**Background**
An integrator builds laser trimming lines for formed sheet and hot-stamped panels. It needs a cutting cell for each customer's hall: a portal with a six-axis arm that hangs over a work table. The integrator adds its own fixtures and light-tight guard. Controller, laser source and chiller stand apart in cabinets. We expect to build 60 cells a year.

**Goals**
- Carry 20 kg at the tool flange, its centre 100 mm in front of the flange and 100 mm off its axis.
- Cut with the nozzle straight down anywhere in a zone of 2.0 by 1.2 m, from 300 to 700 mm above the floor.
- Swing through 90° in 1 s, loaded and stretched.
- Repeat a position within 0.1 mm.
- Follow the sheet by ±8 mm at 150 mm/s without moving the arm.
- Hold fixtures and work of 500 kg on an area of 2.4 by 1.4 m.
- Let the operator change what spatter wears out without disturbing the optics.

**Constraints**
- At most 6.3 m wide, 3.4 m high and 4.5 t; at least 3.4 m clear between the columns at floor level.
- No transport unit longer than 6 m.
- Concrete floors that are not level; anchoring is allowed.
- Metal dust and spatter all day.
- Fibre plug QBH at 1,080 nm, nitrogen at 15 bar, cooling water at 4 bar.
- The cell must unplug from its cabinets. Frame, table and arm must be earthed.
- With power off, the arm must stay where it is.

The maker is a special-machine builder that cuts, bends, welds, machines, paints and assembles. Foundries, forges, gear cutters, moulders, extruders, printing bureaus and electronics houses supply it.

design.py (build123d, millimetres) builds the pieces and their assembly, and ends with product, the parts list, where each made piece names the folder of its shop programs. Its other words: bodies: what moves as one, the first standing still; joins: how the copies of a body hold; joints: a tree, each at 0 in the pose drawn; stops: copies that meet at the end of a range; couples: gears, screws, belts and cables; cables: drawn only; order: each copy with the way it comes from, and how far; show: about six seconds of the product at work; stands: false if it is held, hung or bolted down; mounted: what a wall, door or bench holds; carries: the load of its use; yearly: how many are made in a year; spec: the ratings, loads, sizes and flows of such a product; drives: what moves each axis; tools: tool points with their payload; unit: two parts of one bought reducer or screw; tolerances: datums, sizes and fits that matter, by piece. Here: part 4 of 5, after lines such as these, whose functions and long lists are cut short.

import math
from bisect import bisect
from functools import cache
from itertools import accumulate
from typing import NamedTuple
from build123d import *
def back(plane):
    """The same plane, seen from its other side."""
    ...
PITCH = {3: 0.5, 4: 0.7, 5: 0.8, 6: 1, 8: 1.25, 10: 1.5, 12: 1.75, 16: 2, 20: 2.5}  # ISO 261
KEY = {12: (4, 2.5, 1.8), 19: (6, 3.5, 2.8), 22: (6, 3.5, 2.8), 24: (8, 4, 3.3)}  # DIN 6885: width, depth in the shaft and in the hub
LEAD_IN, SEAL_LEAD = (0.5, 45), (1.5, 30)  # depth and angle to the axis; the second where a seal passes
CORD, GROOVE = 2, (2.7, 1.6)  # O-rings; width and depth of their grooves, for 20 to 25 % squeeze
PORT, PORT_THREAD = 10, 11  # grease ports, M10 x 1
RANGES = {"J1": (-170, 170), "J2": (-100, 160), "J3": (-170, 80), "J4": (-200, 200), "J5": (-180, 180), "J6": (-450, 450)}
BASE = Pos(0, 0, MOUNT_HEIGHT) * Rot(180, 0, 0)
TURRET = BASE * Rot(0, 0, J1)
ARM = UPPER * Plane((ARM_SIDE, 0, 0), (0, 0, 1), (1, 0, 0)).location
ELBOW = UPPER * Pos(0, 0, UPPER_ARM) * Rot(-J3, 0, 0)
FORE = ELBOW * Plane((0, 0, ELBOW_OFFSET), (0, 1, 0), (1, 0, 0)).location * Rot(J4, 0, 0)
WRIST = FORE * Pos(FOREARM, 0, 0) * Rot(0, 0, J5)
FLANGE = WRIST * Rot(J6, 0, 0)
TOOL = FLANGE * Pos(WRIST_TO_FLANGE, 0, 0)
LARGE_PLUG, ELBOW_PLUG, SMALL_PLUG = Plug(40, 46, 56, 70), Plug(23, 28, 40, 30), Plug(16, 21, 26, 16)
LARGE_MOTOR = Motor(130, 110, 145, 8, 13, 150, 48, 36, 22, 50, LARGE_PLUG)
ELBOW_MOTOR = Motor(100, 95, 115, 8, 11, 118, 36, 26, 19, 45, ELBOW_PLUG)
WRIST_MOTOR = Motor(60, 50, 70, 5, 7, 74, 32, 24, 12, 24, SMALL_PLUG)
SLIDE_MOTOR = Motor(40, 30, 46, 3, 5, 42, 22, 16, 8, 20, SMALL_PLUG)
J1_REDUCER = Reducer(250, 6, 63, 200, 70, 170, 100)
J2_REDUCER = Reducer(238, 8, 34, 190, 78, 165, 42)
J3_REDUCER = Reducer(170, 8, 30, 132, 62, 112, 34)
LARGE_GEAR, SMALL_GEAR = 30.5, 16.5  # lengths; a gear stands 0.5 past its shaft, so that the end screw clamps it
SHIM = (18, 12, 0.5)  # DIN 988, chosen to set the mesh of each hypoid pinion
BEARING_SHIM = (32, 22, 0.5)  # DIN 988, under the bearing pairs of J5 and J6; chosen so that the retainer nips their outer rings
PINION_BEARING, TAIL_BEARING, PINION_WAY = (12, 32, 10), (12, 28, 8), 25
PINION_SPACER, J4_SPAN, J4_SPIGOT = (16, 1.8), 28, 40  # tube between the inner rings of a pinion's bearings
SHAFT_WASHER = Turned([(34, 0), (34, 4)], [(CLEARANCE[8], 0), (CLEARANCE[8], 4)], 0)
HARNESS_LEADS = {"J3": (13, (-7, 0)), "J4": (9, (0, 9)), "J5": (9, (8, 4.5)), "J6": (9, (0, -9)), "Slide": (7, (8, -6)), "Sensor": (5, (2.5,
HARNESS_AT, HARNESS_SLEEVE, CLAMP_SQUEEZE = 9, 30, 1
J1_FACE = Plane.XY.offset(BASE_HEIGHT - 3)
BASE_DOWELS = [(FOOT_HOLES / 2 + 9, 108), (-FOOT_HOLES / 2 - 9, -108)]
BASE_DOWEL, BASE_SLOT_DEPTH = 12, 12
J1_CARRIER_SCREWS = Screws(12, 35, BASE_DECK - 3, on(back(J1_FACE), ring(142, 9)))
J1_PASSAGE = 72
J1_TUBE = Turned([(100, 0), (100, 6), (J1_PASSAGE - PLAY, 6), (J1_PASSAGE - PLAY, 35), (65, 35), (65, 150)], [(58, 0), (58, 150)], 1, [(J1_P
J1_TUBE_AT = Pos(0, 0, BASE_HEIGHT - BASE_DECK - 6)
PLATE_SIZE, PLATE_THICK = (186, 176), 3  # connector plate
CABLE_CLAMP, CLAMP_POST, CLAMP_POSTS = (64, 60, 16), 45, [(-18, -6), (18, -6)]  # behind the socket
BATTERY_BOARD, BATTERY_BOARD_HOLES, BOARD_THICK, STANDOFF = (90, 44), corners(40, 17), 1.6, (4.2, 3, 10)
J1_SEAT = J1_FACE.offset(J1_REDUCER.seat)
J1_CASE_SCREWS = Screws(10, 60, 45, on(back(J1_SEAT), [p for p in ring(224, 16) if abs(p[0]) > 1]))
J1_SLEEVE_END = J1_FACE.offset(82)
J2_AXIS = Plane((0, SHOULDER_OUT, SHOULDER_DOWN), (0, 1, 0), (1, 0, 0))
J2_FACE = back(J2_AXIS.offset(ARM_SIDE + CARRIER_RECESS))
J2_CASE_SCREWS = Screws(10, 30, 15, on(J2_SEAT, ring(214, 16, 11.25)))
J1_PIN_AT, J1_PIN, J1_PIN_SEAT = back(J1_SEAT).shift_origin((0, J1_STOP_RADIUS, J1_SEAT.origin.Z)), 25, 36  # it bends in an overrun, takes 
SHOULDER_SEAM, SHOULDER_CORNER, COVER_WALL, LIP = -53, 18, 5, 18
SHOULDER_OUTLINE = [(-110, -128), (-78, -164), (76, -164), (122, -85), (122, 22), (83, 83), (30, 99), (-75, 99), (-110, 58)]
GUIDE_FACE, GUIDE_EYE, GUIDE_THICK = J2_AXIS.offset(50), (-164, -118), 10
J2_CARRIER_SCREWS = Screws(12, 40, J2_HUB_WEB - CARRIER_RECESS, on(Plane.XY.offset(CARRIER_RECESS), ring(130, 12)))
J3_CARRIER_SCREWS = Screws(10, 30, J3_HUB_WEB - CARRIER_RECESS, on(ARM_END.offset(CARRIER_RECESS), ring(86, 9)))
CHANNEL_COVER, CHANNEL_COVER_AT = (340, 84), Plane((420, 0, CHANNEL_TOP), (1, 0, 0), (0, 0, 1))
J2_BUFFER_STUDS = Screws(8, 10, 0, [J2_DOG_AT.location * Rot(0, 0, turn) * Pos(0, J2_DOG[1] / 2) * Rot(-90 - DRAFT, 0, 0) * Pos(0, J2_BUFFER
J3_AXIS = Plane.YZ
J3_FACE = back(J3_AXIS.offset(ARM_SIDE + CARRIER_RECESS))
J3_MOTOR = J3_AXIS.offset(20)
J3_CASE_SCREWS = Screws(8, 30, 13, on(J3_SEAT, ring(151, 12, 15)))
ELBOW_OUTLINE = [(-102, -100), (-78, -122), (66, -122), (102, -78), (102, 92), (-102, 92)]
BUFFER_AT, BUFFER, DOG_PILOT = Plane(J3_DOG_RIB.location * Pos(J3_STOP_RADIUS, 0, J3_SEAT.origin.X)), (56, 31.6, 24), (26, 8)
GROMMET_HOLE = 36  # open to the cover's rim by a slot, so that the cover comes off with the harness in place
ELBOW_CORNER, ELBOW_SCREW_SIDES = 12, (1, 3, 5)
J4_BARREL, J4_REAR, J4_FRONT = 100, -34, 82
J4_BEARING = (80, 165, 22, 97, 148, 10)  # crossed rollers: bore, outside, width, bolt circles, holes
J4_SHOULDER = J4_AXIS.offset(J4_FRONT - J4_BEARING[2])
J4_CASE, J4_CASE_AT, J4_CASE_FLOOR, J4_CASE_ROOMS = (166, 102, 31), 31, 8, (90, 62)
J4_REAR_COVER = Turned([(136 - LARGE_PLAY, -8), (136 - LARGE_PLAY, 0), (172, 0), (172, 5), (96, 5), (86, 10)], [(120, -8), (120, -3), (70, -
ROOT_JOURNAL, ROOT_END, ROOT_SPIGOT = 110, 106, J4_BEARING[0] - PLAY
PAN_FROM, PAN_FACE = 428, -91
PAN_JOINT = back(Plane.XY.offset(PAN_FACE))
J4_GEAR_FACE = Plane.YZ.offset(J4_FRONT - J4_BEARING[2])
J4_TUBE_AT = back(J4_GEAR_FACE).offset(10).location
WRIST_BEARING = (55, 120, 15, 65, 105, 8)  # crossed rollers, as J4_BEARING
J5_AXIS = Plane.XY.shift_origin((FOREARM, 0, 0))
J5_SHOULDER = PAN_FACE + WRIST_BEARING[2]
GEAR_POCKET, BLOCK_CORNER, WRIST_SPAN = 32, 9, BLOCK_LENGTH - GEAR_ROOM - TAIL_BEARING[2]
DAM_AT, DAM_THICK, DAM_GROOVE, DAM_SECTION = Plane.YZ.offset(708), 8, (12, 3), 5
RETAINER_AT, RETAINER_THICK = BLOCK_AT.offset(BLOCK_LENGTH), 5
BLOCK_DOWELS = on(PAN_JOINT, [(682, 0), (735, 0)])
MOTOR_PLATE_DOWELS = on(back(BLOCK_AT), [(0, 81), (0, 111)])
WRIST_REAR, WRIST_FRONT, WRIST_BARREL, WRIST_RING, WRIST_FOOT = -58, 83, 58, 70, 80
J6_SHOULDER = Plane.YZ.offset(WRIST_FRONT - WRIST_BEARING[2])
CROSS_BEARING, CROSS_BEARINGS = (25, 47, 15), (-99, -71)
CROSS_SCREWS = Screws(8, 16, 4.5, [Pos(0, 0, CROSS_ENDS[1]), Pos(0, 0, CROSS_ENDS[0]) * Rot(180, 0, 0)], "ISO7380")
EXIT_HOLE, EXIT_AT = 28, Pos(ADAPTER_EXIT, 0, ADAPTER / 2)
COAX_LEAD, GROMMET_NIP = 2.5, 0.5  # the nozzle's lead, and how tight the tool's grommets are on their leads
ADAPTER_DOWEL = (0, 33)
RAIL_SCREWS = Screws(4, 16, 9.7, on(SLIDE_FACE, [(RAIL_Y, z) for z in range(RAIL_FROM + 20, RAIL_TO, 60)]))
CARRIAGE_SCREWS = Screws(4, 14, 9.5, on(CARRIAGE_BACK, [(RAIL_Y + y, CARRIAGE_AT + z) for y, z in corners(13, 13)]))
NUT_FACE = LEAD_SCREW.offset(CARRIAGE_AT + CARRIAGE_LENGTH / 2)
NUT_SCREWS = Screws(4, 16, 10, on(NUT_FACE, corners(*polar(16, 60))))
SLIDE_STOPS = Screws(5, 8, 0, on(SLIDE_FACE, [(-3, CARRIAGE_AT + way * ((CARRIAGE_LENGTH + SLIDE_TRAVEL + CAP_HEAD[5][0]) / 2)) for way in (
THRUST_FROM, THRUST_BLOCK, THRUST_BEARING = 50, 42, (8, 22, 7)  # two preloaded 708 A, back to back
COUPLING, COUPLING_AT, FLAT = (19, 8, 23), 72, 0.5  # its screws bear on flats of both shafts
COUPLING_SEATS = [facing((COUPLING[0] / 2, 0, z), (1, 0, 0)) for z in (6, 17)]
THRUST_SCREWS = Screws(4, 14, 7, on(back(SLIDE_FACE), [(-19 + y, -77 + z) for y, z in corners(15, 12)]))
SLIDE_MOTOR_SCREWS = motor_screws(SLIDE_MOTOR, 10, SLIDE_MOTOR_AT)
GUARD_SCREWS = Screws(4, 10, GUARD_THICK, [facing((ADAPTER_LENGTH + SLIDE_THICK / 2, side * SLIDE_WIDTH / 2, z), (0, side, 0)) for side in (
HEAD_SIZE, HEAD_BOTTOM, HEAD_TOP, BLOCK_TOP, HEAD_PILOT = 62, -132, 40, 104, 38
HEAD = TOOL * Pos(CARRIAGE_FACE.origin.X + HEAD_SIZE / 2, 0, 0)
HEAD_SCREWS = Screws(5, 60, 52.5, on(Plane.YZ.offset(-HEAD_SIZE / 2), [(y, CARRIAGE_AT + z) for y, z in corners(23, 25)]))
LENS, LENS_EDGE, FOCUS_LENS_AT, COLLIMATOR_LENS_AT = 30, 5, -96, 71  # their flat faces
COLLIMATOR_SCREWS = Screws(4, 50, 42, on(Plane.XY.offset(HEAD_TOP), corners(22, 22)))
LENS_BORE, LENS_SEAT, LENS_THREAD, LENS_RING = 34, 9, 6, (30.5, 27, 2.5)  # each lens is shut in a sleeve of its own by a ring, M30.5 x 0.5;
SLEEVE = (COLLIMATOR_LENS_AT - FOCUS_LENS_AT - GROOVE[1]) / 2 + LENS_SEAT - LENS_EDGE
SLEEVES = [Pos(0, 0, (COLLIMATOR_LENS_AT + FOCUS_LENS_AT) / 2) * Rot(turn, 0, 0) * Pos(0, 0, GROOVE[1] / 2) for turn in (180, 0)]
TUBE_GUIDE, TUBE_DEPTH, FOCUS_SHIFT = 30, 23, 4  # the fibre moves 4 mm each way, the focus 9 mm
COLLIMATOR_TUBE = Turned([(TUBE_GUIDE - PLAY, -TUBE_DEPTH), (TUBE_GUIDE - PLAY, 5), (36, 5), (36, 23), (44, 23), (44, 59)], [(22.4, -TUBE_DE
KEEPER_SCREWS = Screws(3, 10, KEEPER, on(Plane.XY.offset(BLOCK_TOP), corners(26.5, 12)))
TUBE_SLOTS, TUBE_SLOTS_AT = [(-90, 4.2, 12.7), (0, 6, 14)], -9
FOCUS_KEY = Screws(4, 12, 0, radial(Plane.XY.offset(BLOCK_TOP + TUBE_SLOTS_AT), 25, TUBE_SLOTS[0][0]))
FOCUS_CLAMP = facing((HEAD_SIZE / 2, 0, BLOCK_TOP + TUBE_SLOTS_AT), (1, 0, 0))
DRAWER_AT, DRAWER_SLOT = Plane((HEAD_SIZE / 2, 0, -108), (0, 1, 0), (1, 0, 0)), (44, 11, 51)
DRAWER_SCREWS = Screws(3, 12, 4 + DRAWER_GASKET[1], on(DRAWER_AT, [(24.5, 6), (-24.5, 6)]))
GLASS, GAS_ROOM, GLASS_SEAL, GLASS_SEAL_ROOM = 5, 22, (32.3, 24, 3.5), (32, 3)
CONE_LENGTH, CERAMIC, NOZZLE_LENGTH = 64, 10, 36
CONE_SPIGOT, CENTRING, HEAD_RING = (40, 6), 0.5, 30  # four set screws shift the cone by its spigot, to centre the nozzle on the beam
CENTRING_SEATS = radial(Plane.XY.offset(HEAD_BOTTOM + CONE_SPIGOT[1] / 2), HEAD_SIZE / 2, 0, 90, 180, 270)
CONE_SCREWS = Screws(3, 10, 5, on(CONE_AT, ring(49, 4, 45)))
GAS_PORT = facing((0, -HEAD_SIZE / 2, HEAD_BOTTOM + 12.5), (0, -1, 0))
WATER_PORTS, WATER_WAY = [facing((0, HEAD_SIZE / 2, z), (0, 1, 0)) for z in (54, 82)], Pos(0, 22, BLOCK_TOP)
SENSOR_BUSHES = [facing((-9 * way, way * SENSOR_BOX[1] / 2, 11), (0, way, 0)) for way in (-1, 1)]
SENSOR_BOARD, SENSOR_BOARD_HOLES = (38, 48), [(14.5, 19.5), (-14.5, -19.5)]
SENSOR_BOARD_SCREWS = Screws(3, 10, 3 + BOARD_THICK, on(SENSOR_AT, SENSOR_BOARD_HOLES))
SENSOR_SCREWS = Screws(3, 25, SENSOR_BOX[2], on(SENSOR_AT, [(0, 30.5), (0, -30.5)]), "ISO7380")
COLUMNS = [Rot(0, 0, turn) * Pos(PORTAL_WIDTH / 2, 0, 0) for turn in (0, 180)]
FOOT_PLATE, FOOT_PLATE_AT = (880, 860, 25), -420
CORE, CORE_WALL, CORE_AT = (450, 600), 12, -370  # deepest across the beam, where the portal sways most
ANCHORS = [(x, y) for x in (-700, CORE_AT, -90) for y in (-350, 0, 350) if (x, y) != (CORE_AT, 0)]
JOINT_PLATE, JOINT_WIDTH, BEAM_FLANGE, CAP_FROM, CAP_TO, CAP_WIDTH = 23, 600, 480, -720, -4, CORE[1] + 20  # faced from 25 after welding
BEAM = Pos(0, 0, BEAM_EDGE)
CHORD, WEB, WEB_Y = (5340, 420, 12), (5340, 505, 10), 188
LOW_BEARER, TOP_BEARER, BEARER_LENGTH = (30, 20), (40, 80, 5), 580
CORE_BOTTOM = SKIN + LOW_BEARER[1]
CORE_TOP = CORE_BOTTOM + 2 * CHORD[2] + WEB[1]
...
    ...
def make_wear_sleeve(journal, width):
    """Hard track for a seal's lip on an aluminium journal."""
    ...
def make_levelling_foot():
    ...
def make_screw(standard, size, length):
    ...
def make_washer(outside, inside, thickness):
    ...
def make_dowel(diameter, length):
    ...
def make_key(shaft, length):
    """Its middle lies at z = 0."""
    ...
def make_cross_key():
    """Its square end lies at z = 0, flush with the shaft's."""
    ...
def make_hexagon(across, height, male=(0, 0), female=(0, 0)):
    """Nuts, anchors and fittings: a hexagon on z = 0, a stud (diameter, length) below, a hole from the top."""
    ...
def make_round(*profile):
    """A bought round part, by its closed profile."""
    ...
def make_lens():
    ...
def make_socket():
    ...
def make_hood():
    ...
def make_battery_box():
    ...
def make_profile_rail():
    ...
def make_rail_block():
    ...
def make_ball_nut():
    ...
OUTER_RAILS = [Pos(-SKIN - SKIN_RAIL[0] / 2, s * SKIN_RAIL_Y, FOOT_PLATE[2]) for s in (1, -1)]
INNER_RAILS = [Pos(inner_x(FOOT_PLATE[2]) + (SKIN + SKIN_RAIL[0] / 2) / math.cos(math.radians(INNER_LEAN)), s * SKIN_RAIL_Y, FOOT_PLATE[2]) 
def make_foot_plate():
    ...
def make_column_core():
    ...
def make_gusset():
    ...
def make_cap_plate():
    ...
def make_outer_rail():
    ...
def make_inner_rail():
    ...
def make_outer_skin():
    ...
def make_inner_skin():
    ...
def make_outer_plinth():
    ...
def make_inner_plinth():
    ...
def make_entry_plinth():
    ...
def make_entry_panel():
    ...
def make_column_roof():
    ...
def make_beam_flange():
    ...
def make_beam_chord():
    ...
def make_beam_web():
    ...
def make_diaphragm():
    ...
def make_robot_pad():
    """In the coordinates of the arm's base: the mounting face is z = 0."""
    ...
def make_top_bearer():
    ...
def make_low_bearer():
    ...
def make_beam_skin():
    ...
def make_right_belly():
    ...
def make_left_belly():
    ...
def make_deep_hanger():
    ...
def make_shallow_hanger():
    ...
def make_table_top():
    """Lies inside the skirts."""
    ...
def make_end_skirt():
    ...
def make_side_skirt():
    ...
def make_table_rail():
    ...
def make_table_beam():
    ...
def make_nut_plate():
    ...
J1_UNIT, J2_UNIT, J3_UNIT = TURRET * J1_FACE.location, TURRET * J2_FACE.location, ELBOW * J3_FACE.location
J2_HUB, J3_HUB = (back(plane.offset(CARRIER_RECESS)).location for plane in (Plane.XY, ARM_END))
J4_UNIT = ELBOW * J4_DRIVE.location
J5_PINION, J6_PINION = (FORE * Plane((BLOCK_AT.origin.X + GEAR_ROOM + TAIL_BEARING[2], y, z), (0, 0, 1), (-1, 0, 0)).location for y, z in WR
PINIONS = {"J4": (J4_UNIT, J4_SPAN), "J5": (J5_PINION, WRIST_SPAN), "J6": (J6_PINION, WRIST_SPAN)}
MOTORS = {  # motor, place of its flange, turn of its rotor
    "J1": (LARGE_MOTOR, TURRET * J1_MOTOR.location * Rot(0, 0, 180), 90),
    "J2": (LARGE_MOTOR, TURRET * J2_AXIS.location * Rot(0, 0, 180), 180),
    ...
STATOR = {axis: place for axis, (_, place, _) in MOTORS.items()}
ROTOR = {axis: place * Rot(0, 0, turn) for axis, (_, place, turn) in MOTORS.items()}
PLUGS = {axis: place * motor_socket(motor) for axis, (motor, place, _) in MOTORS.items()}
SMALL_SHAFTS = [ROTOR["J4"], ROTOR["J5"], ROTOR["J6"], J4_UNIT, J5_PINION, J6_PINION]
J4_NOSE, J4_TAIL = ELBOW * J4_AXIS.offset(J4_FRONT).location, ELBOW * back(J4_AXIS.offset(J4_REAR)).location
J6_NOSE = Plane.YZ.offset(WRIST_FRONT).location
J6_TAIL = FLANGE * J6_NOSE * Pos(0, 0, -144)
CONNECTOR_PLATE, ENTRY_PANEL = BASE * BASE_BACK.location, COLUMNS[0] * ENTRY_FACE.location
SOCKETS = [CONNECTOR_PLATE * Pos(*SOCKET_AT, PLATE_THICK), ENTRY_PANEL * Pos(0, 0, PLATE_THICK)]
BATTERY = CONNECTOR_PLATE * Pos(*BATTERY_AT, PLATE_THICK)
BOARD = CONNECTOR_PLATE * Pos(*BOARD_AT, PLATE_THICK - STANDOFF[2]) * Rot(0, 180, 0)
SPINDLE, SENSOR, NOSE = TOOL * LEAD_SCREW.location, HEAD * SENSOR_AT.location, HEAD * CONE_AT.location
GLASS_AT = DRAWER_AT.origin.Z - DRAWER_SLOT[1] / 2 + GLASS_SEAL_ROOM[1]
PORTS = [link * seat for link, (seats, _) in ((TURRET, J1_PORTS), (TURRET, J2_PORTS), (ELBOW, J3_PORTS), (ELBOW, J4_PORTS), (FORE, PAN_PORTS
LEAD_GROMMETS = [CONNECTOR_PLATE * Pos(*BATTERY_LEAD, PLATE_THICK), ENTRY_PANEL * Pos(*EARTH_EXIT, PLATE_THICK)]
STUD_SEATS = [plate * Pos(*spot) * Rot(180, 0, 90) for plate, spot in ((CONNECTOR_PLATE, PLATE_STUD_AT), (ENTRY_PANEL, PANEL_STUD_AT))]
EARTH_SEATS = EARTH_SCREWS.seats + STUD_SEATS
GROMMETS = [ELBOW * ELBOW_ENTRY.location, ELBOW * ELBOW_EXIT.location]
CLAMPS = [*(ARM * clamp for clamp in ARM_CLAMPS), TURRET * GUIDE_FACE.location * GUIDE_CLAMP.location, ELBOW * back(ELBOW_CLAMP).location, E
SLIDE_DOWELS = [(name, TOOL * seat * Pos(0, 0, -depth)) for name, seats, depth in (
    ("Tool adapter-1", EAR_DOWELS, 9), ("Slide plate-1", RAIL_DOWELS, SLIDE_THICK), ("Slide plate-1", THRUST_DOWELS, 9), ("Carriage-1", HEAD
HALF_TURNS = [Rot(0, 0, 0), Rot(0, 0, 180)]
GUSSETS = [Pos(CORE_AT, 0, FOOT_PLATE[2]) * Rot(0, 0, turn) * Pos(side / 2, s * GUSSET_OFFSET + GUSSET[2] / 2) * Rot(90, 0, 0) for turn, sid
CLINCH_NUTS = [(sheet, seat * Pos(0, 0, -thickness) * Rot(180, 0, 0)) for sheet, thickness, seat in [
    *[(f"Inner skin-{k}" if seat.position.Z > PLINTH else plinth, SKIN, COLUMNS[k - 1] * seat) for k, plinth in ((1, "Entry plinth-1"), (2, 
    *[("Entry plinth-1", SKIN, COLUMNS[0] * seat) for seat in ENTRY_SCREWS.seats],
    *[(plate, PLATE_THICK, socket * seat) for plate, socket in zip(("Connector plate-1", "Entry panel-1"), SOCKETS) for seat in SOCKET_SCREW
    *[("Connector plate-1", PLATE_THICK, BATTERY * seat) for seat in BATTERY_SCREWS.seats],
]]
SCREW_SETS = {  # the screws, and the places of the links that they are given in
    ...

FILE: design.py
    "Rail screw": (RAIL_SCREWS, [TOOL]),
    "Slide stop screw": (SLIDE_STOPS, [TOOL]),
    "Thrust block screw": (THRUST_SCREWS, [TOOL]),
    "Slide motor screw": (SLIDE_MOTOR_SCREWS, [TOOL]),
    "Slide guard screw": (GUARD_SCREWS, [TOOL]),
    "Carriage screw": (CARRIAGE_SCREWS, [TOOL]),
    "Ball nut screw": (NUT_SCREWS, [TOOL]),
    "Head screw": (HEAD_SCREWS, [HEAD]),
    "Collimator screw": (COLLIMATOR_SCREWS, [HEAD]),
    "Keeper screw": (KEEPER_SCREWS, [HEAD]),
    "Focus key screw": (FOCUS_KEY, [HEAD]),
    "Drawer screw": (DRAWER_SCREWS, [HEAD]),
    "Cone screw": (CONE_SCREWS, [HEAD]),
    "Sensor board screw": (SENSOR_BOARD_SCREWS, [HEAD]),
    "Sensor box screw": (SENSOR_SCREWS, [HEAD]),
}


def screw_places(name):
    group, frames = SCREW_SETS[name]
    return [frame * seat * Pos(0, 0, group.grip) for frame in frames for seat in group.seats]


def screwed(name):
    group = SCREW_SETS[name][0]
    return [place * make_screw(group.standard, group.size, group.length) for place in screw_places(name)]


if __name__ == "__main__":
    def placed(piece, places):
        return [place * piece for place in places]

    pinion_bearings = [place * Pos(0, 0, z) for axis, (place, span) in PINIONS.items()
                       for z in (J4_CASE_FLOOR - PINION_BEARING[2] if axis == "J4" else PINION_BEARING[2] - span, -span)]
    cross_bearings = [WRIST * Pos(0, 0, z) for z in CROSS_BEARINGS]
    thrust_bearings = [SPINDLE * Pos(0, 0, THRUST_FROM + z) for z in (0, 10)]
    large, small = [STATOR["J1"], STATOR["J2"]], [STATOR[axis] for axis in PINIONS]
    assembly = Compound(children=[
        *placed(make_foot_plate(), [column * Pos(FOOT_PLATE_AT, 0) for column in COLUMNS]),  # Foot plate
        *placed(make_hexagon(36, 15, (24, FOOT_PLATE[2])), [column * Pos(x, y, FOOT_PLATE[2]) for column in COLUMNS for x, y in ANCHORS]),  # Anchor
        *placed(make_column_core(), [column * Pos(CORE_AT, 0, FOOT_PLATE[2]) for column in COLUMNS]),  # Column core
        *placed(make_gusset(), [column * place for column in COLUMNS for place in GUSSETS]),  # Gusset
        *placed(make_outer_rail(), [column * place for column in COLUMNS for place in OUTER_RAILS]),  # Outer rail
        *placed(make_inner_rail(), [column * place for column in COLUMNS for place in INNER_RAILS]),  # Inner rail
        *placed(make_cap_plate(), [column * Pos(0, 0, CAP_TOP - JOINT_PLATE) for column in COLUMNS]),  # Cap plate
        *placed(make_dowel(16, 45), [column * Pos(x, y, CAP_TOP - JOINT_PLATE) for column in COLUMNS for x, y in JOINT_DOWELS]),  # Beam dowel
        *placed(make_outer_skin(), COLUMNS),  # Outer skin
        *placed(make_inner_skin(), COLUMNS),  # Inner skin
        *placed(make_column_roof(), COLUMNS),  # Column roof
        *placed(make_outer_plinth(), COLUMNS),  # Outer plinth
        COLUMNS[0] * make_entry_plinth(),  # Entry plinth-1
        COLUMNS[1] * make_inner_plinth(),  # Inner plinth-1
        ENTRY_PANEL * make_entry_panel(),  # Entry panel-1
        *placed(make_beam_flange(), [column * Pos(0, 0, CAP_TOP) for column in COLUMNS]),  # Beam flange
        *placed(make_beam_chord(), [BEAM * Pos(0, 0, z) for z in (CORE_BOTTOM, CORE_TOP - CHORD[2])]),  # Beam chord
        *placed(make_beam_web(), [BEAM * turn * Pos(0, WEB_Y + WEB[2] / 2, (CORE_BOTTOM + CORE_TOP) / 2) * Rot(90, 0, 0) for turn in HALF_TURNS]),  # Beam web
        *placed(make_diaphragm(), [BEAM * Pos(x - WEB[2] / 2, 0, (CORE_BOTTOM + CORE_TOP) / 2) * Plane.YZ.location for x in DIAPHRAGMS]),  # Diaphragm
        BASE * make_robot_pad(),  # Robot pad-1
        *placed(make_top_bearer(), [BEAM * Pos(x, BEARER_LENGTH / 2, CORE_TOP + TOP_BEARER[1] / 2) * Rot(90, 0, 0) for x in BEARERS]),  # Top bearer
        *placed(make_low_bearer(), [BEAM * Pos(x, -BEARER_LENGTH / 2, CORE_BOTTOM - LOW_BEARER[1] / 2) * Rot(-90, 0, 0) for x in BEARERS]),  # Low bearer
        *placed(make_deep_hanger(), [BEAM * turn for turn in HALF_TURNS]),  # Deep hanger
        *placed(make_shallow_hanger(), [BEAM * turn for turn in HALF_TURNS]),  # Shallow hanger
        *placed(make_beam_skin(), [BEAM * turn for turn in HALF_TURNS]),  # Beam skin
        BEAM * make_right_belly(),  # Right belly-1
        BEAM * make_left_belly(),  # Left belly-1
        Pos(0, 0, TABLE_UNDER) * make_table_top(),  # Table top-1
        *placed(make_table_beam(), TABLE_BEAMS),  # Table beam
        *placed(make_table_rail(), [Pos(TABLE_BEAM[0] / 2 - TABLE_BEAM_AT, y, TABLE_UNDER - TABLE_RAIL[1] / 2) * Rot(0, 90, 0) for y in TABLE_RAILS]),  # Table rail
        *placed(make_nut_plate(), [Pos(x, y, NUT_PLATE_AT) for x, y in TABLE_FEET]),  # Nut plate
        *placed(make_levelling_foot(), FEET),  # Levelling foot
        *placed(make_hexagon(18, 7.5, (12, FOOT_SOLE[1])), [foot * Pos(FOOT_TAB, 0, FOOT_SOLE[1]) for foot in FEET]),  # Table anchor
        *placed(make_hexagon(30, 18, female=(20, 18)), [Pos(x, y, NUT_PLATE_AT - 18) for x, y in TABLE_FEET]),  # Foot nut
        *placed(make_end_skirt(), END_SKIRTS),  # End skirt
        *placed(make_side_skirt(), [turn * Plane.XZ.offset(TABLE[1] / 2 - SKIRT).location for turn in HALF_TURNS]),  # Side skirt
        *placed(make_clinch_nut(), [place for _, place in CLINCH_NUTS]),  # Clinch nut
        *placed(make_ring_terminal(), EARTH_SEATS),  # Earth terminal
        *placed(make_washer(*SPRING_WASHER), [seat * Pos(0, 0, TERMINAL) for seat in EARTH_SEATS]),  # Earth washer
        *placed(make_clinch_stud(*EARTH_STUD), [seat * Pos(0, 0, -PLATE_THICK) for seat in STUD_SEATS]),  # Earth stud
        *placed(make_hexagon(8, 4.7, female=(5, 4.7)), [seat * Pos(0, 0, EARTH_SCREWS.grip) for seat in STUD_SEATS]),  # Earth nut
        *placed(make_grommet(12, 5, PLATE_THICK, 1), LEAD_GROMMETS),  # Lead grommet
        BASE * make_base(),  # Base-1
        *placed(make_dowel(BASE_DOWEL, 30), [BASE * Pos(x, y, -20) for x, y in BASE_DOWELS]),  # Base dowel
        CONNECTOR_PLATE * make_connector_plate(),  # Connector plate-1
        *placed(make_socket(), SOCKETS),  # Socket
        *placed(make_hood(), SOCKETS),  # Plug hood
        BATTERY * make_battery_box(),  # Battery box-1
        *placed(make_washer(*STANDOFF), [BOARD * Pos(x, y, -STANDOFF[2]) for x, y in BATTERY_BOARD_HOLES]),  # Standoff
        BOARD * make_battery_board(),  # Battery board-1
        BASE * J1_TUBE_AT * make_j1_cable_tube(),  # J1 cable tube-1
        BASE * J1_TUBE_AT * Pos(0, 0, J1_TUBE.grooves[0][1]) * make_o_ring(J1_PASSAGE - 3.6),  # J1 tube O-ring-1
        CONNECTOR_PLATE * make_cable_clamp(),  # Cable clamp-1
        *placed(make_hexagon(8, CLAMP_POST, female=(5, CLAMP_POST)), [CONNECTOR_PLATE * Pos(x, y, -CLAMP_POST) for x, y in CLAMP_POSTS]),  # Clamp post
        BASE * J1_FACE.location * make_reducer_carrier(J1_REDUCER, J1_CARRIER_SCREWS.within(J1_FACE.location), J1_PASSAGE),  # J1 reducer carrier-1
        J1_UNIT * make_reducer_case(J1_REDUCER, J1_CASE_SCREWS.within(J1_FACE.location)),  # J1 reducer case-1
        J1_UNIT * make_j1_reducer_input(),  # J1 reducer input-1
        J1_UNIT * Pos(0, 0, J1_REDUCER.seat + 3.5) * make_o_ring(J1_REDUCER.body - 3.6),  # J1 O-ring-1
        TURRET * J1_SLEEVE_END.location * Rot(0, 0, 90) * make_j1_wheel(),  # J1 wheel-1
        ROTOR["J1"] * Pos(0, 0, 20) * make_j1_pinion(),  # J1 pinion-1
        TURRET * make_turret(),  # Turret-1
        TURRET * J1_PIN_AT.location * make_j1_stop_pin(),  # J1 stop pin-1
        *placed(make_taper_plug(PORT), [port * Pos(0, 0, -1) for port in PORTS]),  # Grease plug
        TURRET * back(J1_SEAT.offset(45)).location * make_lip_seal(65, 85, 10),  # J1 seal-1
        *placed(make_stator(LARGE_MOTOR), large),  # Main motor stator
        *placed(make_rotor(LARGE_MOTOR), [ROTOR["J1"], ROTOR["J2"]]),  # Main motor rotor
        *placed(make_brake(LARGE_MOTOR), large),  # Main motor brake
        *placed(make_encoder(LARGE_MOTOR), large),  # Main motor encoder
        *placed(make_o_ring(LARGE_MOTOR.pilot - 3.6), [place * Pos(0, 0, 3) for place in large]),  # Main motor O-ring
        *placed(make_motor_plug(LARGE_PLUG), [PLUGS["J1"], PLUGS["J2"]]),  # Main motor plug
        PLUGS["J3"] * make_motor_plug(ELBOW_PLUG),  # Elbow motor plug-1
        *placed(make_motor_plug(SMALL_PLUG), [PLUGS[axis] for axis in (*PINIONS, "Slide")]),  # Motor plug
        J2_UNIT * make_reducer_case(J2_REDUCER, J2_CASE_SCREWS.within(J2_FACE.location)),  # J2 reducer case-1
        ARM * J2_HUB * make_reducer_carrier(J2_REDUCER, J2_CARRIER_SCREWS.within(J2_HUB)),  # J2 reducer carrier-1
        J2_UNIT * make_reducer_input(J2_REDUCER, LARGE_MOTOR, J2_FACE.origin.X),  # J2 reducer input-1
        J2_UNIT * Pos(0, 0, J2_REDUCER.seat + 3.5) * make_o_ring(J2_REDUCER.body - 3.6),  # J2 O-ring-1
        TURRET * make_shoulder_cover(),  # Shoulder cover-1
        TURRET * make_lip_tape(J2_AXIS.offset(SHOULDER_SEAM), SHOULDER_OUTLINE, SHOULDER_CORNER, SHOULDER_SCREWS),  # Shoulder cover tape-1
        TURRET * GUIDE_FACE.location * make_harness_guide(),  # Harness guide-1
        *placed(make_grommet(GROMMET_HOLE, HARNESS_SLEEVE, COVER_WALL, 2), GROMMETS),  # Grommet
        ARM * make_upper_arm(),  # Upper arm-1
        *placed(make_stud_buffer(), [ARM * seat for seat in J2_BUFFER_STUDS.seats]),  # J2 buffer
        ELBOW * BUFFER_AT.location * make_stop_dog(),  # Stop dog-1
        ELBOW * BUFFER_AT.location * make_washer(*BUFFER),  # Buffer-1
        ARM * CHANNEL_COVER_AT.location * make_channel_cover(),  # Channel cover-1
        *placed(make_harness_clamp(), CLAMPS),  # Harness clamp
        *placed(make_clamp_cap(), CLAMPS[:2]),  # Clamp cap
        J3_UNIT * make_reducer_case(J3_REDUCER, J3_CASE_SCREWS.within(J3_FACE.location)),  # J3 reducer case-1
        ARM * J3_HUB * make_reducer_carrier(J3_REDUCER, J3_CARRIER_SCREWS.within(J3_HUB)),  # J3 reducer carrier-1
        J3_UNIT * make_reducer_input(J3_REDUCER, ELBOW_MOTOR, J3_FACE.origin.X - J3_MOTOR.origin.X),  # J3 reducer input-1
        J3_UNIT * Pos(0, 0, J3_REDUCER.seat + 3.5) * make_o_ring(J3_REDUCER.body - 3.6),  # J3 O-ring-1
        STATOR["J3"] * make_stator(ELBOW_MOTOR),  # Elbow motor stator-1
        ROTOR["J3"] * make_rotor(ELBOW_MOTOR),  # Elbow motor rotor-1
        STATOR["J3"] * make_brake(ELBOW_MOTOR),  # Elbow motor brake-1
        STATOR["J3"] * make_encoder(ELBOW_MOTOR),  # Elbow motor encoder-1
        STATOR["J3"] * Pos(0, 0, 3) * make_o_ring(ELBOW_MOTOR.pilot - 3.6),  # Elbow motor O-ring-1
        ELBOW * make_elbow_housing(),  # Elbow housing-1
        ELBOW * make_elbow_cover(),  # Elbow cover-1
        ELBOW * make_lip_tape(J3_AXIS, ELBOW_OUTLINE, ELBOW_CORNER, ELBOW_SCREWS),  # Elbow cover tape-1
        J4_UNIT * make_j4_gear_case(),  # J4 gear case-1
        J4_UNIT * Pos(0, 0, -GROOVE[1] / 2) * make_o_ring(J4_SPIGOT),  # J4 case O-ring-1
        J4_UNIT * Pos(0, 0, J4_CASE[2]) * make_j4_case_lid(),  # J4 case lid-1
        *placed(make_stator(WRIST_MOTOR), small),  # Wrist motor stator
        *placed(make_rotor(WRIST_MOTOR), SMALL_SHAFTS[:3]),  # Wrist motor rotor
        *placed(make_brake(WRIST_MOTOR), small),  # Wrist motor brake
        *placed(make_encoder(WRIST_MOTOR), small),  # Wrist motor encoder
        *placed(make_o_ring(WRIST_MOTOR.pilot), [place * Pos(0, 0, GROOVE[1] / 2) for place in small]),  # Wrist motor O-ring
        ROTOR["J4"] * Pos(0, 0, 8) * make_j4_motor_gear(),  # J4 motor gear-1
        J4_UNIT * Pos(0, 0, 8) * make_j4_wheel(),  # J4 wheel-1
        *placed(make_wrist_gear(), [place * Pos(0, 0, 8) for place in (ROTOR["J5"], ROTOR["J6"], J5_PINION, J6_PINION)]),  # Wrist gear
        *placed(make_gear_washer(), [place * Pos(0, 0, 8 + SMALL_GEAR) for place in SMALL_SHAFTS]),  # Gear washer
        *placed(make_shaft_washer(), [place * Pos(0, 0, -SHAFT_WASHER.outside[1][1]) for place in screw_places("J1 pinion screw") + screw_places("Cross shaft screw")]),  # Shaft washer
        *placed(make_key(12, 10), [place * Pos(0, 0, 16) for place in SMALL_SHAFTS[3:]]),  # Pinion key
        *placed(make_ball_outer_ring(*PINION_BEARING), pinion_bearings),  # Pinion bearing outer
        *placed(make_ball_inner_ring(*PINION_BEARING), pinion_bearings),  # Pinion bearing inner
        *placed(make_ball_outer_ring(*TAIL_BEARING), [J5_PINION, J6_PINION]),  # Tail bearing outer
        *placed(make_ball_inner_ring(*TAIL_BEARING), [J5_PINION, J6_PINION]),  # Tail bearing inner
        FORE * RETAINER_AT.location * make_bearing_retainer(),  # Bearing retainer-1
        J4_UNIT * Pos(0, 0, PINION_BEARING[2] - J4_SPAN) * make_short_spacer(),  # Short spacer-1
        *placed(make_long_spacer(), [place * Rot(180, 0, 0) for place in (J5_PINION, J6_PINION)]),  # Long spacer
        *placed(make_washer(*SHIM), [place * Pos(0, 0, -span - SHIM[2]) for place, span in PINIONS.values()]),  # Pinion shim
        *placed(make_washer(*BEARING_SHIM), [place * Pos(0, 0, 2 * PINION_BEARING[2] - WRIST_SPAN) for place in (J5_PINION, J6_PINION)]),  # Bearing shim
        J4_UNIT * make_hypoid_pinion(J4_SPAN, 56, 18),  # J4 hypoid pinion-1
        J5_PINION * make_hypoid_pinion(WRIST_SPAN, 174, 14.4),  # J5 hypoid pinion-1
        J6_PINION * make_hypoid_pinion(WRIST_SPAN, 174, 14.4),  # J6 hypoid pinion-1
        FORE * back(J4_GEAR_FACE).location * make_j4_ring_gear(),  # J4 ring gear-1
        ELBOW * J4_SHOULDER.location * make_roller_outer_ring(J4_BEARING),  # J4 bearing outer-1
        FORE * J4_GEAR_FACE.location * make_roller_inner_ring(J4_BEARING),  # J4 bearing inner-1
        J4_NOSE * make_j4_seal_ring(),  # J4 seal ring-1
        J4_NOSE * Pos(0, 0, GROOVE[1] / 2) * make_o_ring(168),  # J4 front O-ring-1
        J4_NOSE * Pos(0, 0, 16) * Rot(180, 0, 0) * make_lip_seal(ROOT_JOURNAL, 130, 12),  # J4 seal-1
        J4_TAIL * make_j4_rear_cover(),  # J4 rear cover-1
        J4_TAIL * Pos(0, 0, J4_REAR_COVER.grooves[0][1]) * make_o_ring(J4_REAR_COVER.grooves[0][0] - 3.6),  # J4 rear O-ring-1
        *placed(make_lip_seal(55, 70, 8), [J4_TAIL * Pos(0, 0, 7) * Rot(180, 0, 0), WRIST * Plane.YZ.offset(WRIST_REAR + 1).location]),  # Tube seal
        FORE * J4_TUBE_AT * make_j4_cable_tube(),  # J4 cable tube-1
        FORE * make_forearm(),  # Forearm-1
        FORE * Plane.YZ.offset(J4_FRONT + 3).location * make_wear_sleeve(ROOT_JOURNAL, 13),  # J4 wear sleeve-1
        FORE * make_gear_pan(),  # Gear pan-1
        FORE * make_forearm_guard(),  # Forearm guard-1
        FORE * make_pinion_block(),  # Pinion block-1
        FORE * DAM_AT.offset(-DAM_THICK / 2).location * make_grease_dam(),  # Grease dam-1
        FORE * make_motor_plate(),  # Motor plate-1
        *placed(make_dowel(6, 16), [*[FORE * seat * Pos(0, 0, -9) for seat in BLOCK_DOWELS], *[FORE * seat * Pos(0, 0, -10) for seat in MOTOR_PLATE_DOWELS], TOOL * Plane.YZ.location * Pos(*ADAPTER_DOWEL, -8)]),  # Dowel
        *placed(make_roller_outer_ring(WRIST_BEARING), [FORE * back(J5_AXIS.offset(J5_SHOULDER)).location, WRIST * J6_SHOULDER.location]),  # Wrist bearing outer
        *placed(make_roller_inner_ring(WRIST_BEARING), [WRIST * Pos(0, 0, PAN_FACE), FLANGE * J6_SHOULDER.location]),  # Wrist bearing inner
        FORE * back(J5_AXIS.offset(PAN_FACE + 26)).location * make_lip_seal(WRIST_FOOT, 95, 8),  # J5 seal-1
        WRIST * PAN_JOINT.location * make_j5_ring_gear(),  # J5 ring gear-1
        WRIST * make_wrist_body(),  # Wrist body-1
        WRIST * Pos(0, 0, WRIST_BARREL - 4) * make_taper_plug(16),  # Wrist plug-1
        WRIST * Pos(0, 0, J5_SHOULDER + SEAL_LEAD[0]) * make_wear_sleeve(WRIST_FOOT, 11),  # J5 wear sleeve-1
        WRIST * make_cross_shaft(),  # Cross shaft-1
        WRIST * make_cross_sleeve(),  # Cross sleeve-1
        *placed(make_ball_outer_ring(*CROSS_BEARING), cross_bearings),  # Cross bearing outer
        *placed(make_ball_inner_ring(*CROSS_BEARING), cross_bearings),  # Cross bearing inner
        *placed(make_cross_key(), [WRIST * turn * end for turn in HALF_TURNS for end in CROSS_SCREWS.seats]),  # Cross key
        WRIST * make_j6_ring_gear(),  # J6 ring gear-1
        WRIST * Rot(180, 0, 0) * make_driving_mitre_gear(),  # Driving mitre gear-1
        FLANGE * Plane.YZ.location * make_hollow_mitre_gear(),  # Hollow mitre gear-1
        FLANGE * J6_SHOULDER.offset(-2).location * make_mitre_spacer(),  # Mitre spacer-1
        WRIST * J6_NOSE * make_j6_seal_ring(),  # J6 seal ring-1
        WRIST * J6_NOSE * Pos(0, 0, 9) * Rot(180, 0, 0) * make_lip_seal(90, 110, 8),  # J6 seal-1
        FLANGE * J6_NOSE * make_tool_flange(),  # Tool flange-1
        J6_TAIL * make_j6_cable_tube(),  # J6 cable tube-1
        J6_TAIL * make_lead_bush(),  # Lead bush-1
        TOOL * make_tool_adapter(),  # Tool adapter-1
        TOOL * EXIT_AT * make_adapter_grommet(),  # Adapter grommet-1
        TOOL * make_slide_plate(),  # Slide plate-1
        *placed(make_dowel(6, 16), [place for _, place in SLIDE_DOWELS]),  # Slide dowel
        TOOL * make_profile_rail(),  # Profile rail-1
        TOOL * make_rail_block(),  # Rail block-1
        TOOL * make_thrust_block(),  # Thrust block-1
        *placed(make_ball_outer_ring(*THRUST_BEARING), thrust_bearings),  # Thrust bearing outer
        *placed(make_ball_inner_ring(*THRUST_BEARING), thrust_bearings),  # Thrust bearing inner
        *placed(make_washer(14, 8, 1), [SPINDLE * Pos(0, 0, THRUST_FROM + z) for z in (7, 8, 9)]),  # Thrust shim
        SPINDLE * make_ball_screw(),  # Ball screw-1
        SPINDLE * Pos(0, 0, THRUST_FROM + 17) * make_hexagon(13, 4, female=(8, 4)),  # Lock nut-1
        SPINDLE * Pos(0, 0, COUPLING_AT) * make_coupling(),  # Coupling-1
        *placed(make_headless(4, 5, 2), [SPINDLE * Pos(-0.5 - FLAT, 0, COUPLING_AT) * seat for seat in COUPLING_SEATS]),  # Coupling screw
        STATOR["Slide"] * make_stator(SLIDE_MOTOR),  # Slide motor stator-1
        ROTOR["Slide"] * make_rotor(SLIDE_MOTOR),  # Slide motor rotor-1
        STATOR["Slide"] * make_brake(SLIDE_MOTOR),  # Slide motor brake-1
        STATOR["Slide"] * make_encoder(SLIDE_MOTOR),  # Slide motor encoder-1
        TOOL * make_slide_guard(),  # Slide guard-1
        TOOL * NUT_FACE.location * make_ball_nut(),  # Ball nut-1
        TOOL * make_carriage(),  # Carriage-1
        HEAD * make_head_body(),  # Head body-1
        HEAD * Pos(0, 0, FOCUS_LENS_AT) * make_lens(),  # Focusing lens-1
        *placed(make_lens_sleeve(), [HEAD * sleeve for sleeve in SLEEVES]),  # Lens sleeve
        *placed(make_washer(*LENS_RING), [HEAD * sleeve * Pos(0, 0, SLEEVE - LENS_SEAT + LENS_EDGE) for sleeve in SLEEVES]),  # Lens ring
        *placed(make_o_ring(HEAD_RING), [place * Pos(0, 0, -GROOVE[1] / 2) for place in (HEAD * SLEEVES[1], NOSE * Pos(0, 0, -CONE_SPIGOT[1]))]),  # Head O-ring
        HEAD * make_collimator_block(),  # Collimator block-1
        HEAD * Pos(0, 0, COLLIMATOR_LENS_AT) * Rot(180, 0, 0) * make_lens(),  # Collimating lens-1
        HEAD * Pos(0, 0, BLOCK_TOP) * make_collimator_tube(),  # Collimator tube-1
        HEAD * Pos(0, 0, BLOCK_TOP + COLLIMATOR_TUBE.grooves[0][1]) * make_o_ring(TUBE_GUIDE - 3.6),  # Tube O-ring-1

        HEAD * Pos(0, 0, BLOCK_TOP) * make_focus_ring(),  # Focus ring-1
        HEAD * make_ring_keeper(),  # Ring keeper-1
        HEAD * FOCUS_CLAMP * Pos(0, 0, 12 + TUBE_SLOTS[1][2] - HEAD_SIZE / 2) * make_headless(5, 12, 2.5),  # Focus clamp screw-1
        HEAD * Pos(0, 0, BLOCK_TOP + 59) * make_round((14, -12), (24, -12), (24, 0), (38, 0), (38, 14), (48, 16), (48, 40), (40, 42), (40, 56), (20, 56), (20, 10), (14, 10)),  # Fibre socket-1
        HEAD * GAS_PORT * make_push_in_fitting(8, (10, 7), 14, 22, 6),  # Gas fitting-1
        *placed(make_push_in_fitting(6, (6, 5), 12, 19, 3), [HEAD * port for port in WATER_PORTS]),  # Water fitting
        HEAD * WATER_WAY * Pos(0, 0, -1) * make_taper_plug(8),  # Water plug-1
        HEAD * make_glass_drawer(),  # Glass drawer-1
        HEAD * Pos(0, 0, GLASS_AT) * make_washer(LENS, 0, GLASS),  # Cover glass-1
        HEAD * Pos(0, 0, GLASS_AT - GLASS_SEAL[2]) * make_washer(*GLASS_SEAL),  # Glass seal-1
        HEAD * DRAWER_AT.location * make_drawer_gasket(),  # Drawer gasket-1
        NOSE * make_nozzle_cone(),  # Nozzle cone-1
        *placed(make_headless(3, 10, 1.5), [HEAD * seat * Pos(0, 0, 10 - (HEAD_SIZE - CONE_SPIGOT[0]) / 2) for seat in CENTRING_SEATS]),  # Centring screw
        NOSE * Pos(0, 0, CONE_LENGTH) * make_round((11, -8), (16, -8), (16, 0), (22, 0), (18, CERAMIC), (12, CERAMIC), (12, 2), (11, 2)),  # Ceramic ring-1
        NOSE * Pos(0, 0, CONE_LENGTH + CERAMIC) * make_nozzle(),  # Nozzle-1
        *placed(make_washer(6, 3.2, 3), [SENSOR * Pos(*spot) for spot in SENSOR_BOARD_HOLES]),  # Board spacer
        SENSOR * Pos(0, 0, 3) * make_sensor_board(),  # Sensor board-1
        SENSOR * make_sensor_box(),  # Sensor box-1
        SENSOR * SENSOR_BUSHES[0] * make_grommet(8, COAX_LEAD - GROMMET_NIP, 9, 1),  # Coax grommet-1
        SENSOR * SENSOR_BUSHES[1] * make_grommet(8, HARNESS_LEADS["Sensor"][0] - GROMMET_NIP, 9, 1),  # Sensor grommet-1
        *screwed("Beam bolt"),  # Beam bolt
        *screwed("Outer skin screw"),  # Outer skin screw
        *screwed("Inner skin screw"),  # Inner skin screw
        *screwed("Lap screw"),  # Lap screw
        *screwed("Entry panel screw"),  # Entry panel screw
        *screwed("Beam skin screw"),  # Beam skin screw
        *screwed("Belly screw"),  # Belly screw
        *screwed("Skirt screw"),  # Skirt screw
        *screwed("Earth screw"),  # Earth screw
        *screwed("Base bolt"),  # Base bolt
        *screwed("Connector plate screw"),  # Connector plate screw
        *screwed("Socket screw"),  # Socket screw
        *screwed("Hood screw"),  # Hood screw
        *screwed("Post screw"),  # Post screw
        *screwed("Cable clamp screw"),  # Cable clamp screw
        *screwed("Battery screw"),  # Battery screw
        *screwed("Battery board screw"),  # Battery board screw
        *screwed("J1 carrier screw"),  # J1 carrier screw
        *screwed("J1 tube screw"),  # J1 tube screw
        *screwed("J1 case screw"),  # J1 case screw
        *screwed("J1 wheel screw"),  # J1 wheel screw
        *screwed("J1 pinion screw"),  # J1 pinion screw
        *screwed("J1 motor screw"),  # J1 motor screw
        *screwed("J2 case screw"),  # J2 case screw
        *screwed("J2 motor screw"),  # J2 motor screw
        *screwed("Guide clamp screw"),  # Guide clamp screw
        *screwed("Guide screw"),  # Guide screw
        *screwed("Shoulder cover screw"),  # Shoulder cover screw
        *screwed("J2 carrier screw"),  # J2 carrier screw
        *screwed("J3 carrier screw"),  # J3 carrier screw
        *screwed("Dog screw"),  # Dog screw
        *screwed("Elbow clamp screw"),  # Elbow clamp screw
        *screwed("Channel screw"),  # Channel screw
        *screwed("Clamp screw"),  # Clamp screw
        *screwed("J3 case screw"),  # J3 case screw
        *screwed("J3 motor screw"),  # J3 motor screw
        *screwed("Elbow cover screw"),  # Elbow cover screw
        *screwed("J4 bearing screw"),  # J4 bearing screw
        *screwed("J4 ring screw"),  # J4 ring screw
        *screwed("J4 cover screw"),  # J4 cover screw
        *screwed("J4 case screw"),  # J4 case screw
        *screwed("J4 motor screw"),  # J4 motor screw
        *screwed("Gear end screw"),  # Gear end screw
        *screwed("J4 gear screw"),  # J4 gear screw
        *screwed("J5 bearing screw"),  # J5 bearing screw
        *screwed("Block screw"),  # Block screw
        *screwed("Retainer screw"),  # Retainer screw
        *screwed("Motor plate screw"),  # Motor plate screw
        *screwed("Wrist motor screw"),  # Wrist motor screw
        *screwed("Pan screw"),  # Pan screw
        *screwed("Mouth screw"),  # Mouth screw
        *screwed("J5 gear screw"),  # J5 gear screw
        *screwed("Cross shaft screw"),  # Cross shaft screw
        *screwed("J6 bearing screw"),  # J6 bearing screw
        *screwed("J6 ring screw"),  # J6 ring screw
        *screwed("Flange screw"),  # Flange screw
        *screwed("Adapter screw"),  # Adapter screw
        *screwed("Slide plate screw"),  # Slide plate screw
        *screwed("Rail screw"),  # Rail screw
        *screwed("Slide stop screw"),  # Slide stop screw
        *screwed("Thrust block screw"),  # Thrust block screw
        *screwed("Slide motor screw"),  # Slide motor screw
        *screwed("Slide guard screw"),  # Slide guard screw
        *screwed("Carriage screw"),  # Carriage screw
        *screwed("Ball nut screw"),  # Ball nut screw
        *screwed("Head screw"),  # Head screw
        *screwed("Collimator screw"),  # Collimator screw
        *screwed("Keeper screw"),  # Keeper screw
        *screwed("Focus key screw"),  # Focus key screw
        *screwed("Drawer screw"),  # Drawer screw
        *screwed("Cone screw"),  # Cone screw
        *screwed("Sensor board screw"),  # Sensor board screw
        *screwed("Sensor box screw"),  # Sensor box screw
    ])


# ================================================================ The product
YELLOW, OCHRE, RED, BLACK, GREY = "#d9b00c paint", "#d39b22 paint", "#7d1820 paint", "#232427 paint", "#3e4040 paint"
STEEL, SHEET, ALUMINIUM, CAST_ALUMINIUM, GEAR_STEEL = "mild steel S235", "steel DC01", "aluminium 6061-T6", "aluminium A356", "case-hardening steel 16MnCr5"
WORLD, X, Y, Z = Location(), (1, 0, 0), (0, 1, 0), (0, 0, 1)
MOTOR_KINDS = {"J1": ("Main", 1), "J2": ("Main", 2), "J3": ("Elbow", 1), "J4": ("Wrist", 1), "J5": ("Wrist", 2), "J6": ("Wrist", 3), "Slide": ("Slide", 1)}


def made(material, finish, *names):
    return {name: {"folder": name.lower().replace(" ", "_"), "material": material, "finish": finish} for name in names}


def bought(name, material, finish, grams, threads=()):
    return {"bought": name, "material": material, "finish": finish, "grams": grams, **({"threads": list(threads)} if threads else {})}


def thread(seat, diameter, pitch, length, male=False):
    return {"male": male, "d": diameter, "pitch": pitch, "from": point(seat), "to": point(seat, 0, 0, -length)}


def threads(screws):
    return [thread(seat, screws.size, PITCH[screws.size], thread_depth(screws)) for seat in screws.seats]


def servo(kind, motor, rating, grams):
    name, socket = f"AC servo motor {motor.frame} frame, {rating}, with shaft seal, 24 V spring brake and absolute encoder", [thread(motor_socket(motor), motor.plug.thread, 1, 8)]
    end = [thread(Pos(0, 0, motor.shaft_length), *((8, 1.25) if motor.frame > 60 else (5, 0.8)), 16)] if motor.shaft in KEY else []
    return {
        f"{kind} motor stator": bought(name, "steel", "black paint", round(0.56 * grams)),
        f"{kind} motor rotor": bought(name, "steel", "ground steel", round(0.24 * grams), end),
        f"{kind} motor brake": bought(name, "steel", "dark grey paint", round(0.17 * grams), socket * (motor.frame > 60)),
        f"{kind} motor encoder": bought(name, "PBT-GF30", "#b3201c plastic", round(0.03 * grams), socket * (motor.frame <= 60)),
    }


def cycloidal(axis, name, grams, screws, input_threads=()):
    return {
        f"{axis} reducer case": bought(name, "steel", "#141416 paint", grams[0]),
        f"{axis} reducer carrier": bought(name, "steel", "ground steel", grams[1], threads(screws)),
        f"{axis} reducer input": bought(name, "steel", "ground steel", grams[2], input_threads),
    }


def hypoid(axis, ratio, grams):  # a gear maker's matched pair, which runs in the arm's own housings and bearings; its teeth aren't drawn
    name = f"hypoid reducer set, case-hardened and lapped ring gear and pinion, {ratio} to 1"
    return {
        f"{axis} ring gear": bought(name, "steel", "ground steel", grams[0]),
        f"{axis} hypoid pinion": bought(name, "steel", "ground steel", grams[1], [thread(Pos(0, 0, 24), 5, 0.8, 16)]),
    }


def point(frame, *local):
    return [round(v, 4) for v in (frame * Pos(*local or (0, 0, 0))).position]


def way(frame, local=Z, scale=1):
    return [round(scale * v, 6) for v in ((frame * Pos(*local)).position - frame.position).normalized()]


def copies(name, *numbers):
    """These copies of a piece; without numbers, all the screws of a set or the only copy."""
    return [f"{name}-{k}" for k in numbers or range(1, len(screw_places(name)) + 1 if name in SCREW_SETS else 2)]


def every(*names):
    return [copy for name in names for copy in copies(name)]


def fixed_parts(axis):
    kind, number = MOTOR_KINDS[axis]
    return [f"{kind} motor {part}-{number}" for part in ("stator", "brake", "encoder")]


def rotor(axis):
    return "{} motor rotor-{}".format(*MOTOR_KINDS[axis])


def plug(axis):
    return "{} motor plug-{}".format(*MOTOR_KINDS[axis]) if MOTORS[axis][0].frame > 60 else f"Motor plug-{[*PINIONS, 'Slide'].index(axis) + 1}"


def rings(name, number):
    return [f"{name} bearing outer-{number}", f"{name} bearing inner-{number}"]


def hinge(name, parent, child, frame, axis=Z, drawn=0):
    return {"name": name, "type": "hinge", "on": parent, "moves": child, "at": point(frame), "axis": way(frame, axis), **({"range": [end - drawn for end in RANGES[name]]} if name in RANGES else {})}


def put(names, frame=None, travel=0, axis=Z):
    """A step that brings copies in along an axis of a frame; a negative travel comes from the other side."""
    step = {"put": [names] if isinstance(names, str) else names}
    return {**step, "from": way(frame, axis, math.copysign(1, travel)), "travel": abs(travel)} if travel else step


def led(names, frame, *moves):
    """A step of several straight moves, given in a frame from the copy's place outward."""
    return {**put(names), "path": [way(frame, move, Vector(move).length) for move in moves]}


def group(name, steps, frame, travel, axis=Z):
    return [{"group": name, "steps": steps}, put("@" + name, frame, travel, axis)]


def fasten(name, *numbers):
    """Steps that drive the screws of a set, one step for each direction."""
    ways = {}
    for k, place in enumerate(screw_places(name), 1):
        if not numbers or k in numbers:
            ways.setdefault(tuple(way(place)), []).append(f"{name}-{k}")
    return [{"put": names, "from": list(along), "travel": SCREW_SETS[name][0].length + 70} for along, names in ways.items()]


def with_nuts(sheet):
    return [put(sheet), *[put(f"Clinch nut-{k}", place, 10) for k, (name, place) in enumerate(CLINCH_NUTS, 1) if name == sheet]]


def earthed(*numbers):
    return [*[put(copies(name, *numbers), EARTH_SCREWS.seats[numbers[0] - 1], 20) for name in ("Earth terminal", "Earth washer")], *fasten("Earth screw", *numbers)]


def studded(k):
    lug = len(EARTH_SCREWS.seats) + k
    return [put(f"Earth stud-{k}", STUD_SEATS[k - 1], -20), *[put(name, STUD_SEATS[k - 1], 20) for name in (f"Earth terminal-{lug}", f"Earth washer-{lug}", f"Earth nut-{k}")]]


def plugged(*numbers):
    return [put(f"Grease plug-{k}", PORTS[k - 1], 40) for k in numbers]


def geared_motor(axis, gear, washer, screw, *seals):
    steps = [put([*fixed_parts(axis), rotor(axis)]), *[put(name, STATOR[axis], 70) for name in (*seals, gear, washer, screw)]]
    return group(f"{axis} motor", steps, STATOR[axis], -320)


def pinion_steps(axis, gear):
    k, (place, span) = list(PINIONS).index(axis) + 1, PINIONS[axis]
    front, second = rings("Pinion", 2 * k), rings("Pinion", 2 * k - 1)
    *stack, rear = (front, "Short spacer-1", second) if axis == "J4" else (front, second, f"Long spacer-{k - 1}", rings("Tail", k - 1))
    return [
        *group(f"{axis} pinion", [put(f"{axis} hypoid pinion-1"), *[put(names, place, span + 40) for names in (f"Pinion shim-{k}", *stack)]], place, -span - 40), put(rear, place, 40),
        led(f"Pinion key-{k}", place, (5, 0, 0), (0, 0, 40)), put(gear, place, 40), put(f"Gear washer-{k + 3}", place, 30), *fasten("Gear end screw", k + 3),
    ]


def column_steps(k):
    column, part = COLUMNS[k - 1], lambda count: range(count * (k - 1) + 1, count * k + 1)
    frame = [put(f"Foot plate-{k}"), put(f"Column core-{k}", WORLD, 100)]
    frame += [put(f"Gusset-{n}", column * place, 300, X) for n, place in zip(part(8), GUSSETS)]
    frame += [put(f"Cap plate-{k}", WORLD, 100), put(copies("Outer rail", *part(2)), column, 200, X), put(copies("Inner rail", *part(2)), column, -300, X)]
    return [
        *group(f"column {k}", frame, WORLD, 200),
        *group(f"inner skin {k}", with_nuts(f"Inner skin-{k}"), column, -600, X), *fasten("Inner skin screw", *part(6)),
    ]


def anchor_steps(k):
    """The columns stand loose on their jack screws until the beam is bolted, so that its length sets the span. Only then are they dowelled, and anchored through their foot plates."""
    return [put(copies("Beam dowel", 2 * k - 1, 2 * k), WORLD, 60),
            *[led(f"Anchor-{n}", COLUMNS[k - 1], (0, 0, 60), (0, y, 0) if y else (x - CORE_AT, 0, 0)) for n, (x, y) in enumerate(ANCHORS, 8 * k - 7)]]


def lens_steps(k, lens):
    sleeve = HEAD * SLEEVES[k - 1]
    return group(f"lens cell {k}", [put(f"Lens sleeve-{k}"), put(lens, sleeve, 20), put(f"Lens ring-{k}", sleeve, 20)], HEAD, 160)


def cladding_steps(k):
    column, part = COLUMNS[k - 1], lambda count: range(count * (k - 1) + 1, count * k + 1)
    return [
        put(f"Outer plinth-{k}", column, 900, X), *group(f"inner plinth {k}", with_nuts("Entry plinth-1" if k == 1 else "Inner plinth-1"), column, -300, X),
        *group(f"outer shell {k}", [put(f"Outer skin-{k}"), put(f"Column roof-{k}", WORLD, 150)], column, 900, X),
        *fasten("Outer skin screw", *part(10)), *fasten("Lap screw", *part(12)),
    ]


BEAM_STEPS = [
    put("Beam chord-1"), put(copies("Diaphragm", *range(1, 7)), WORLD, 100), put("Beam web-1", WORLD, 100, Y), put("Beam web-2", WORLD, -100, Y), put("Beam chord-2", WORLD, 100),
    put([*copies("Beam flange", 1, 2), "Robot pad-1"], WORLD, -100), put(copies("Top bearer", *range(1, 7)), WORLD, 100),
    put([*copies("Low bearer", *range(1, 7)), *copies("Deep hanger", 1, 2), *copies("Shallow hanger", 1, 2)], WORLD, -200),
]
TABLE_STEPS = [
    put("Table top-1"), put(copies("Table beam", 1, 2), WORLD, -150), put(copies("Table rail", 1, 2, 3), WORLD, -150), put(copies("Nut plate", 1, 2, 3, 4), WORLD, -50),
    put("Side skirt-1", WORLD, -100, Y), put("Side skirt-2", WORLD, 100, Y),
    *[step for k in (1, 2, 3, 4) for step in group(f"foot {k}", [put(f"Levelling foot-{k}"), put(f"Foot nut-{k}", WORLD, 80)], WORLD, -200)], *earthed(3),
]
CROSS_SHAFT_STEPS = [
    put("Cross sleeve-1"), put(rings("Cross", 1), WRIST, -30), put("Cross shaft-1", WRIST, 80), put(rings("Cross", 2), WRIST, 40),
    put(copies("Cross key", 1, 2), WRIST, 20, X), put(copies("Cross key", 3, 4), WRIST, -20, X),
]
WRIST_STEPS = [
    *group("wrist", [put("Wrist body-1"), put("J5 wear sleeve-1", WRIST, -30)], FORE, 220), put("J5 ring gear-1", FORE, -60), *group("cross shaft", CROSS_SHAFT_STEPS, WRIST, -90), *fasten("J5 gear screw"),
    led("Driving mitre gear-1", WRIST, (0, 0, 38), (140, 0, 0)),
]
FLANGE_STEPS = [
    led("Shaft washer-2", WRIST, (0, 0, 30), (120, 0, 0)), put("Cross shaft screw-1", WRIST, 120), put("Wrist plug-1", WRIST, 30),
    put("Hollow mitre gear-1", WRIST, 70, X), put("Mitre spacer-1", WRIST, 40, X), put(rings("Wrist", 2), WRIST, 40, X), *fasten("J6 bearing screw"),
    *group("J6 seal", [put("J6 seal ring-1"), put("J6 seal-1", WRIST, -20, X)], WRIST, 30, X), *fasten("J6 ring screw"),
    *group("flange", [put("Tool flange-1"), put("J6 cable tube-1", WRIST, -30, X)], WRIST, 180, X), *fasten("Flange screw"), put("Tube seal-2", WRIST, -30, X), put("Lead bush-1", WRIST, -30, X),
]
WRIST_DRIVE_STEPS = [
    put("Pinion block-1"), put(copies("Bearing shim", 1, 2), FORE, 40, X), *pinion_steps("J5", "Wrist gear-3"), *pinion_steps("J6", "Wrist gear-4"), put("Bearing retainer-1", FORE, 50, X), *fasten("Retainer screw"),
    put(copies("Dowel", 3, 4), FORE, -30, X), put("Motor plate-1", FORE, -30, X), *fasten("Motor plate screw"),
    *geared_motor("J5", "Wrist gear-1", "Gear washer-2", "Gear end screw-2", "Wrist motor O-ring-2"), *fasten("Wrist motor screw", 1, 2, 3, 4),
    *geared_motor("J6", "Wrist gear-2", "Gear washer-3", "Gear end screw-3", "Wrist motor O-ring-3"), *fasten("Wrist motor screw", 5, 6, 7, 8), put([plug("J5"), plug("J6")], PLUGS["J5"], 20),
]
FOREARM_STEPS = [
    put("Forearm-1"), put("J4 wear sleeve-1", FORE, -30, X), put("J5 seal-1", FORE, -60), put(rings("Wrist", 1), FORE, -60), *fasten("J5 bearing screw"),
    *WRIST_STEPS,
    put(copies("Dowel", 1, 2), FORE, -40), *group("wrist drive", WRIST_DRIVE_STEPS, FORE, -120), *fasten("Block screw"),
    put("J6 ring gear-1", FORE, -70),  # pressed on while the wrist is open: the anvil's rod passes the plug's hole and stands on the shaft's other end
    put("Shaft washer-3", FORE, -30), *fasten("Cross shaft screw", 2), *FLANGE_STEPS,
    put("Grease dam-1", FORE, -60), put("Gear pan-1", FORE, -70), *fasten("Pan screw"), put("Forearm guard-1", FORE, 180), *fasten("Mouth screw"),
]
J4_DRIVE_STEPS = [
    put("J4 gear case-1"), *pinion_steps("J4", "J4 wheel-1"), put("Wrist motor O-ring-1", J4_UNIT, -70), put([*fixed_parts("J4"), rotor("J4")], J4_UNIT, -90), *fasten("J4 motor screw"),
    put("J4 motor gear-1", J4_UNIT, 40), put("Gear washer-1", J4_UNIT, 30), *fasten("Gear end screw", 1), put("J4 case O-ring-1", J4_UNIT, -70),
]


def reducer_steps(axis, unit, *more):
    parts = every(*[f"{axis} reducer {part}" for part in ("case", "carrier", "input")])
    return [*group(f"{axis} reducer", [put(parts), put(f"{axis} O-ring-1", unit, 80), *more], unit, -160), *fasten(f"{axis} case screw")]


def motor_steps(axis, seal):
    return [*group(f"{axis} motor", [put([*fixed_parts(axis), rotor(axis)]), put(seal, STATOR[axis], 70), put(plug(axis), PLUGS[axis], 30)], STATOR[axis], -220), *fasten(f"{axis} motor screw")]
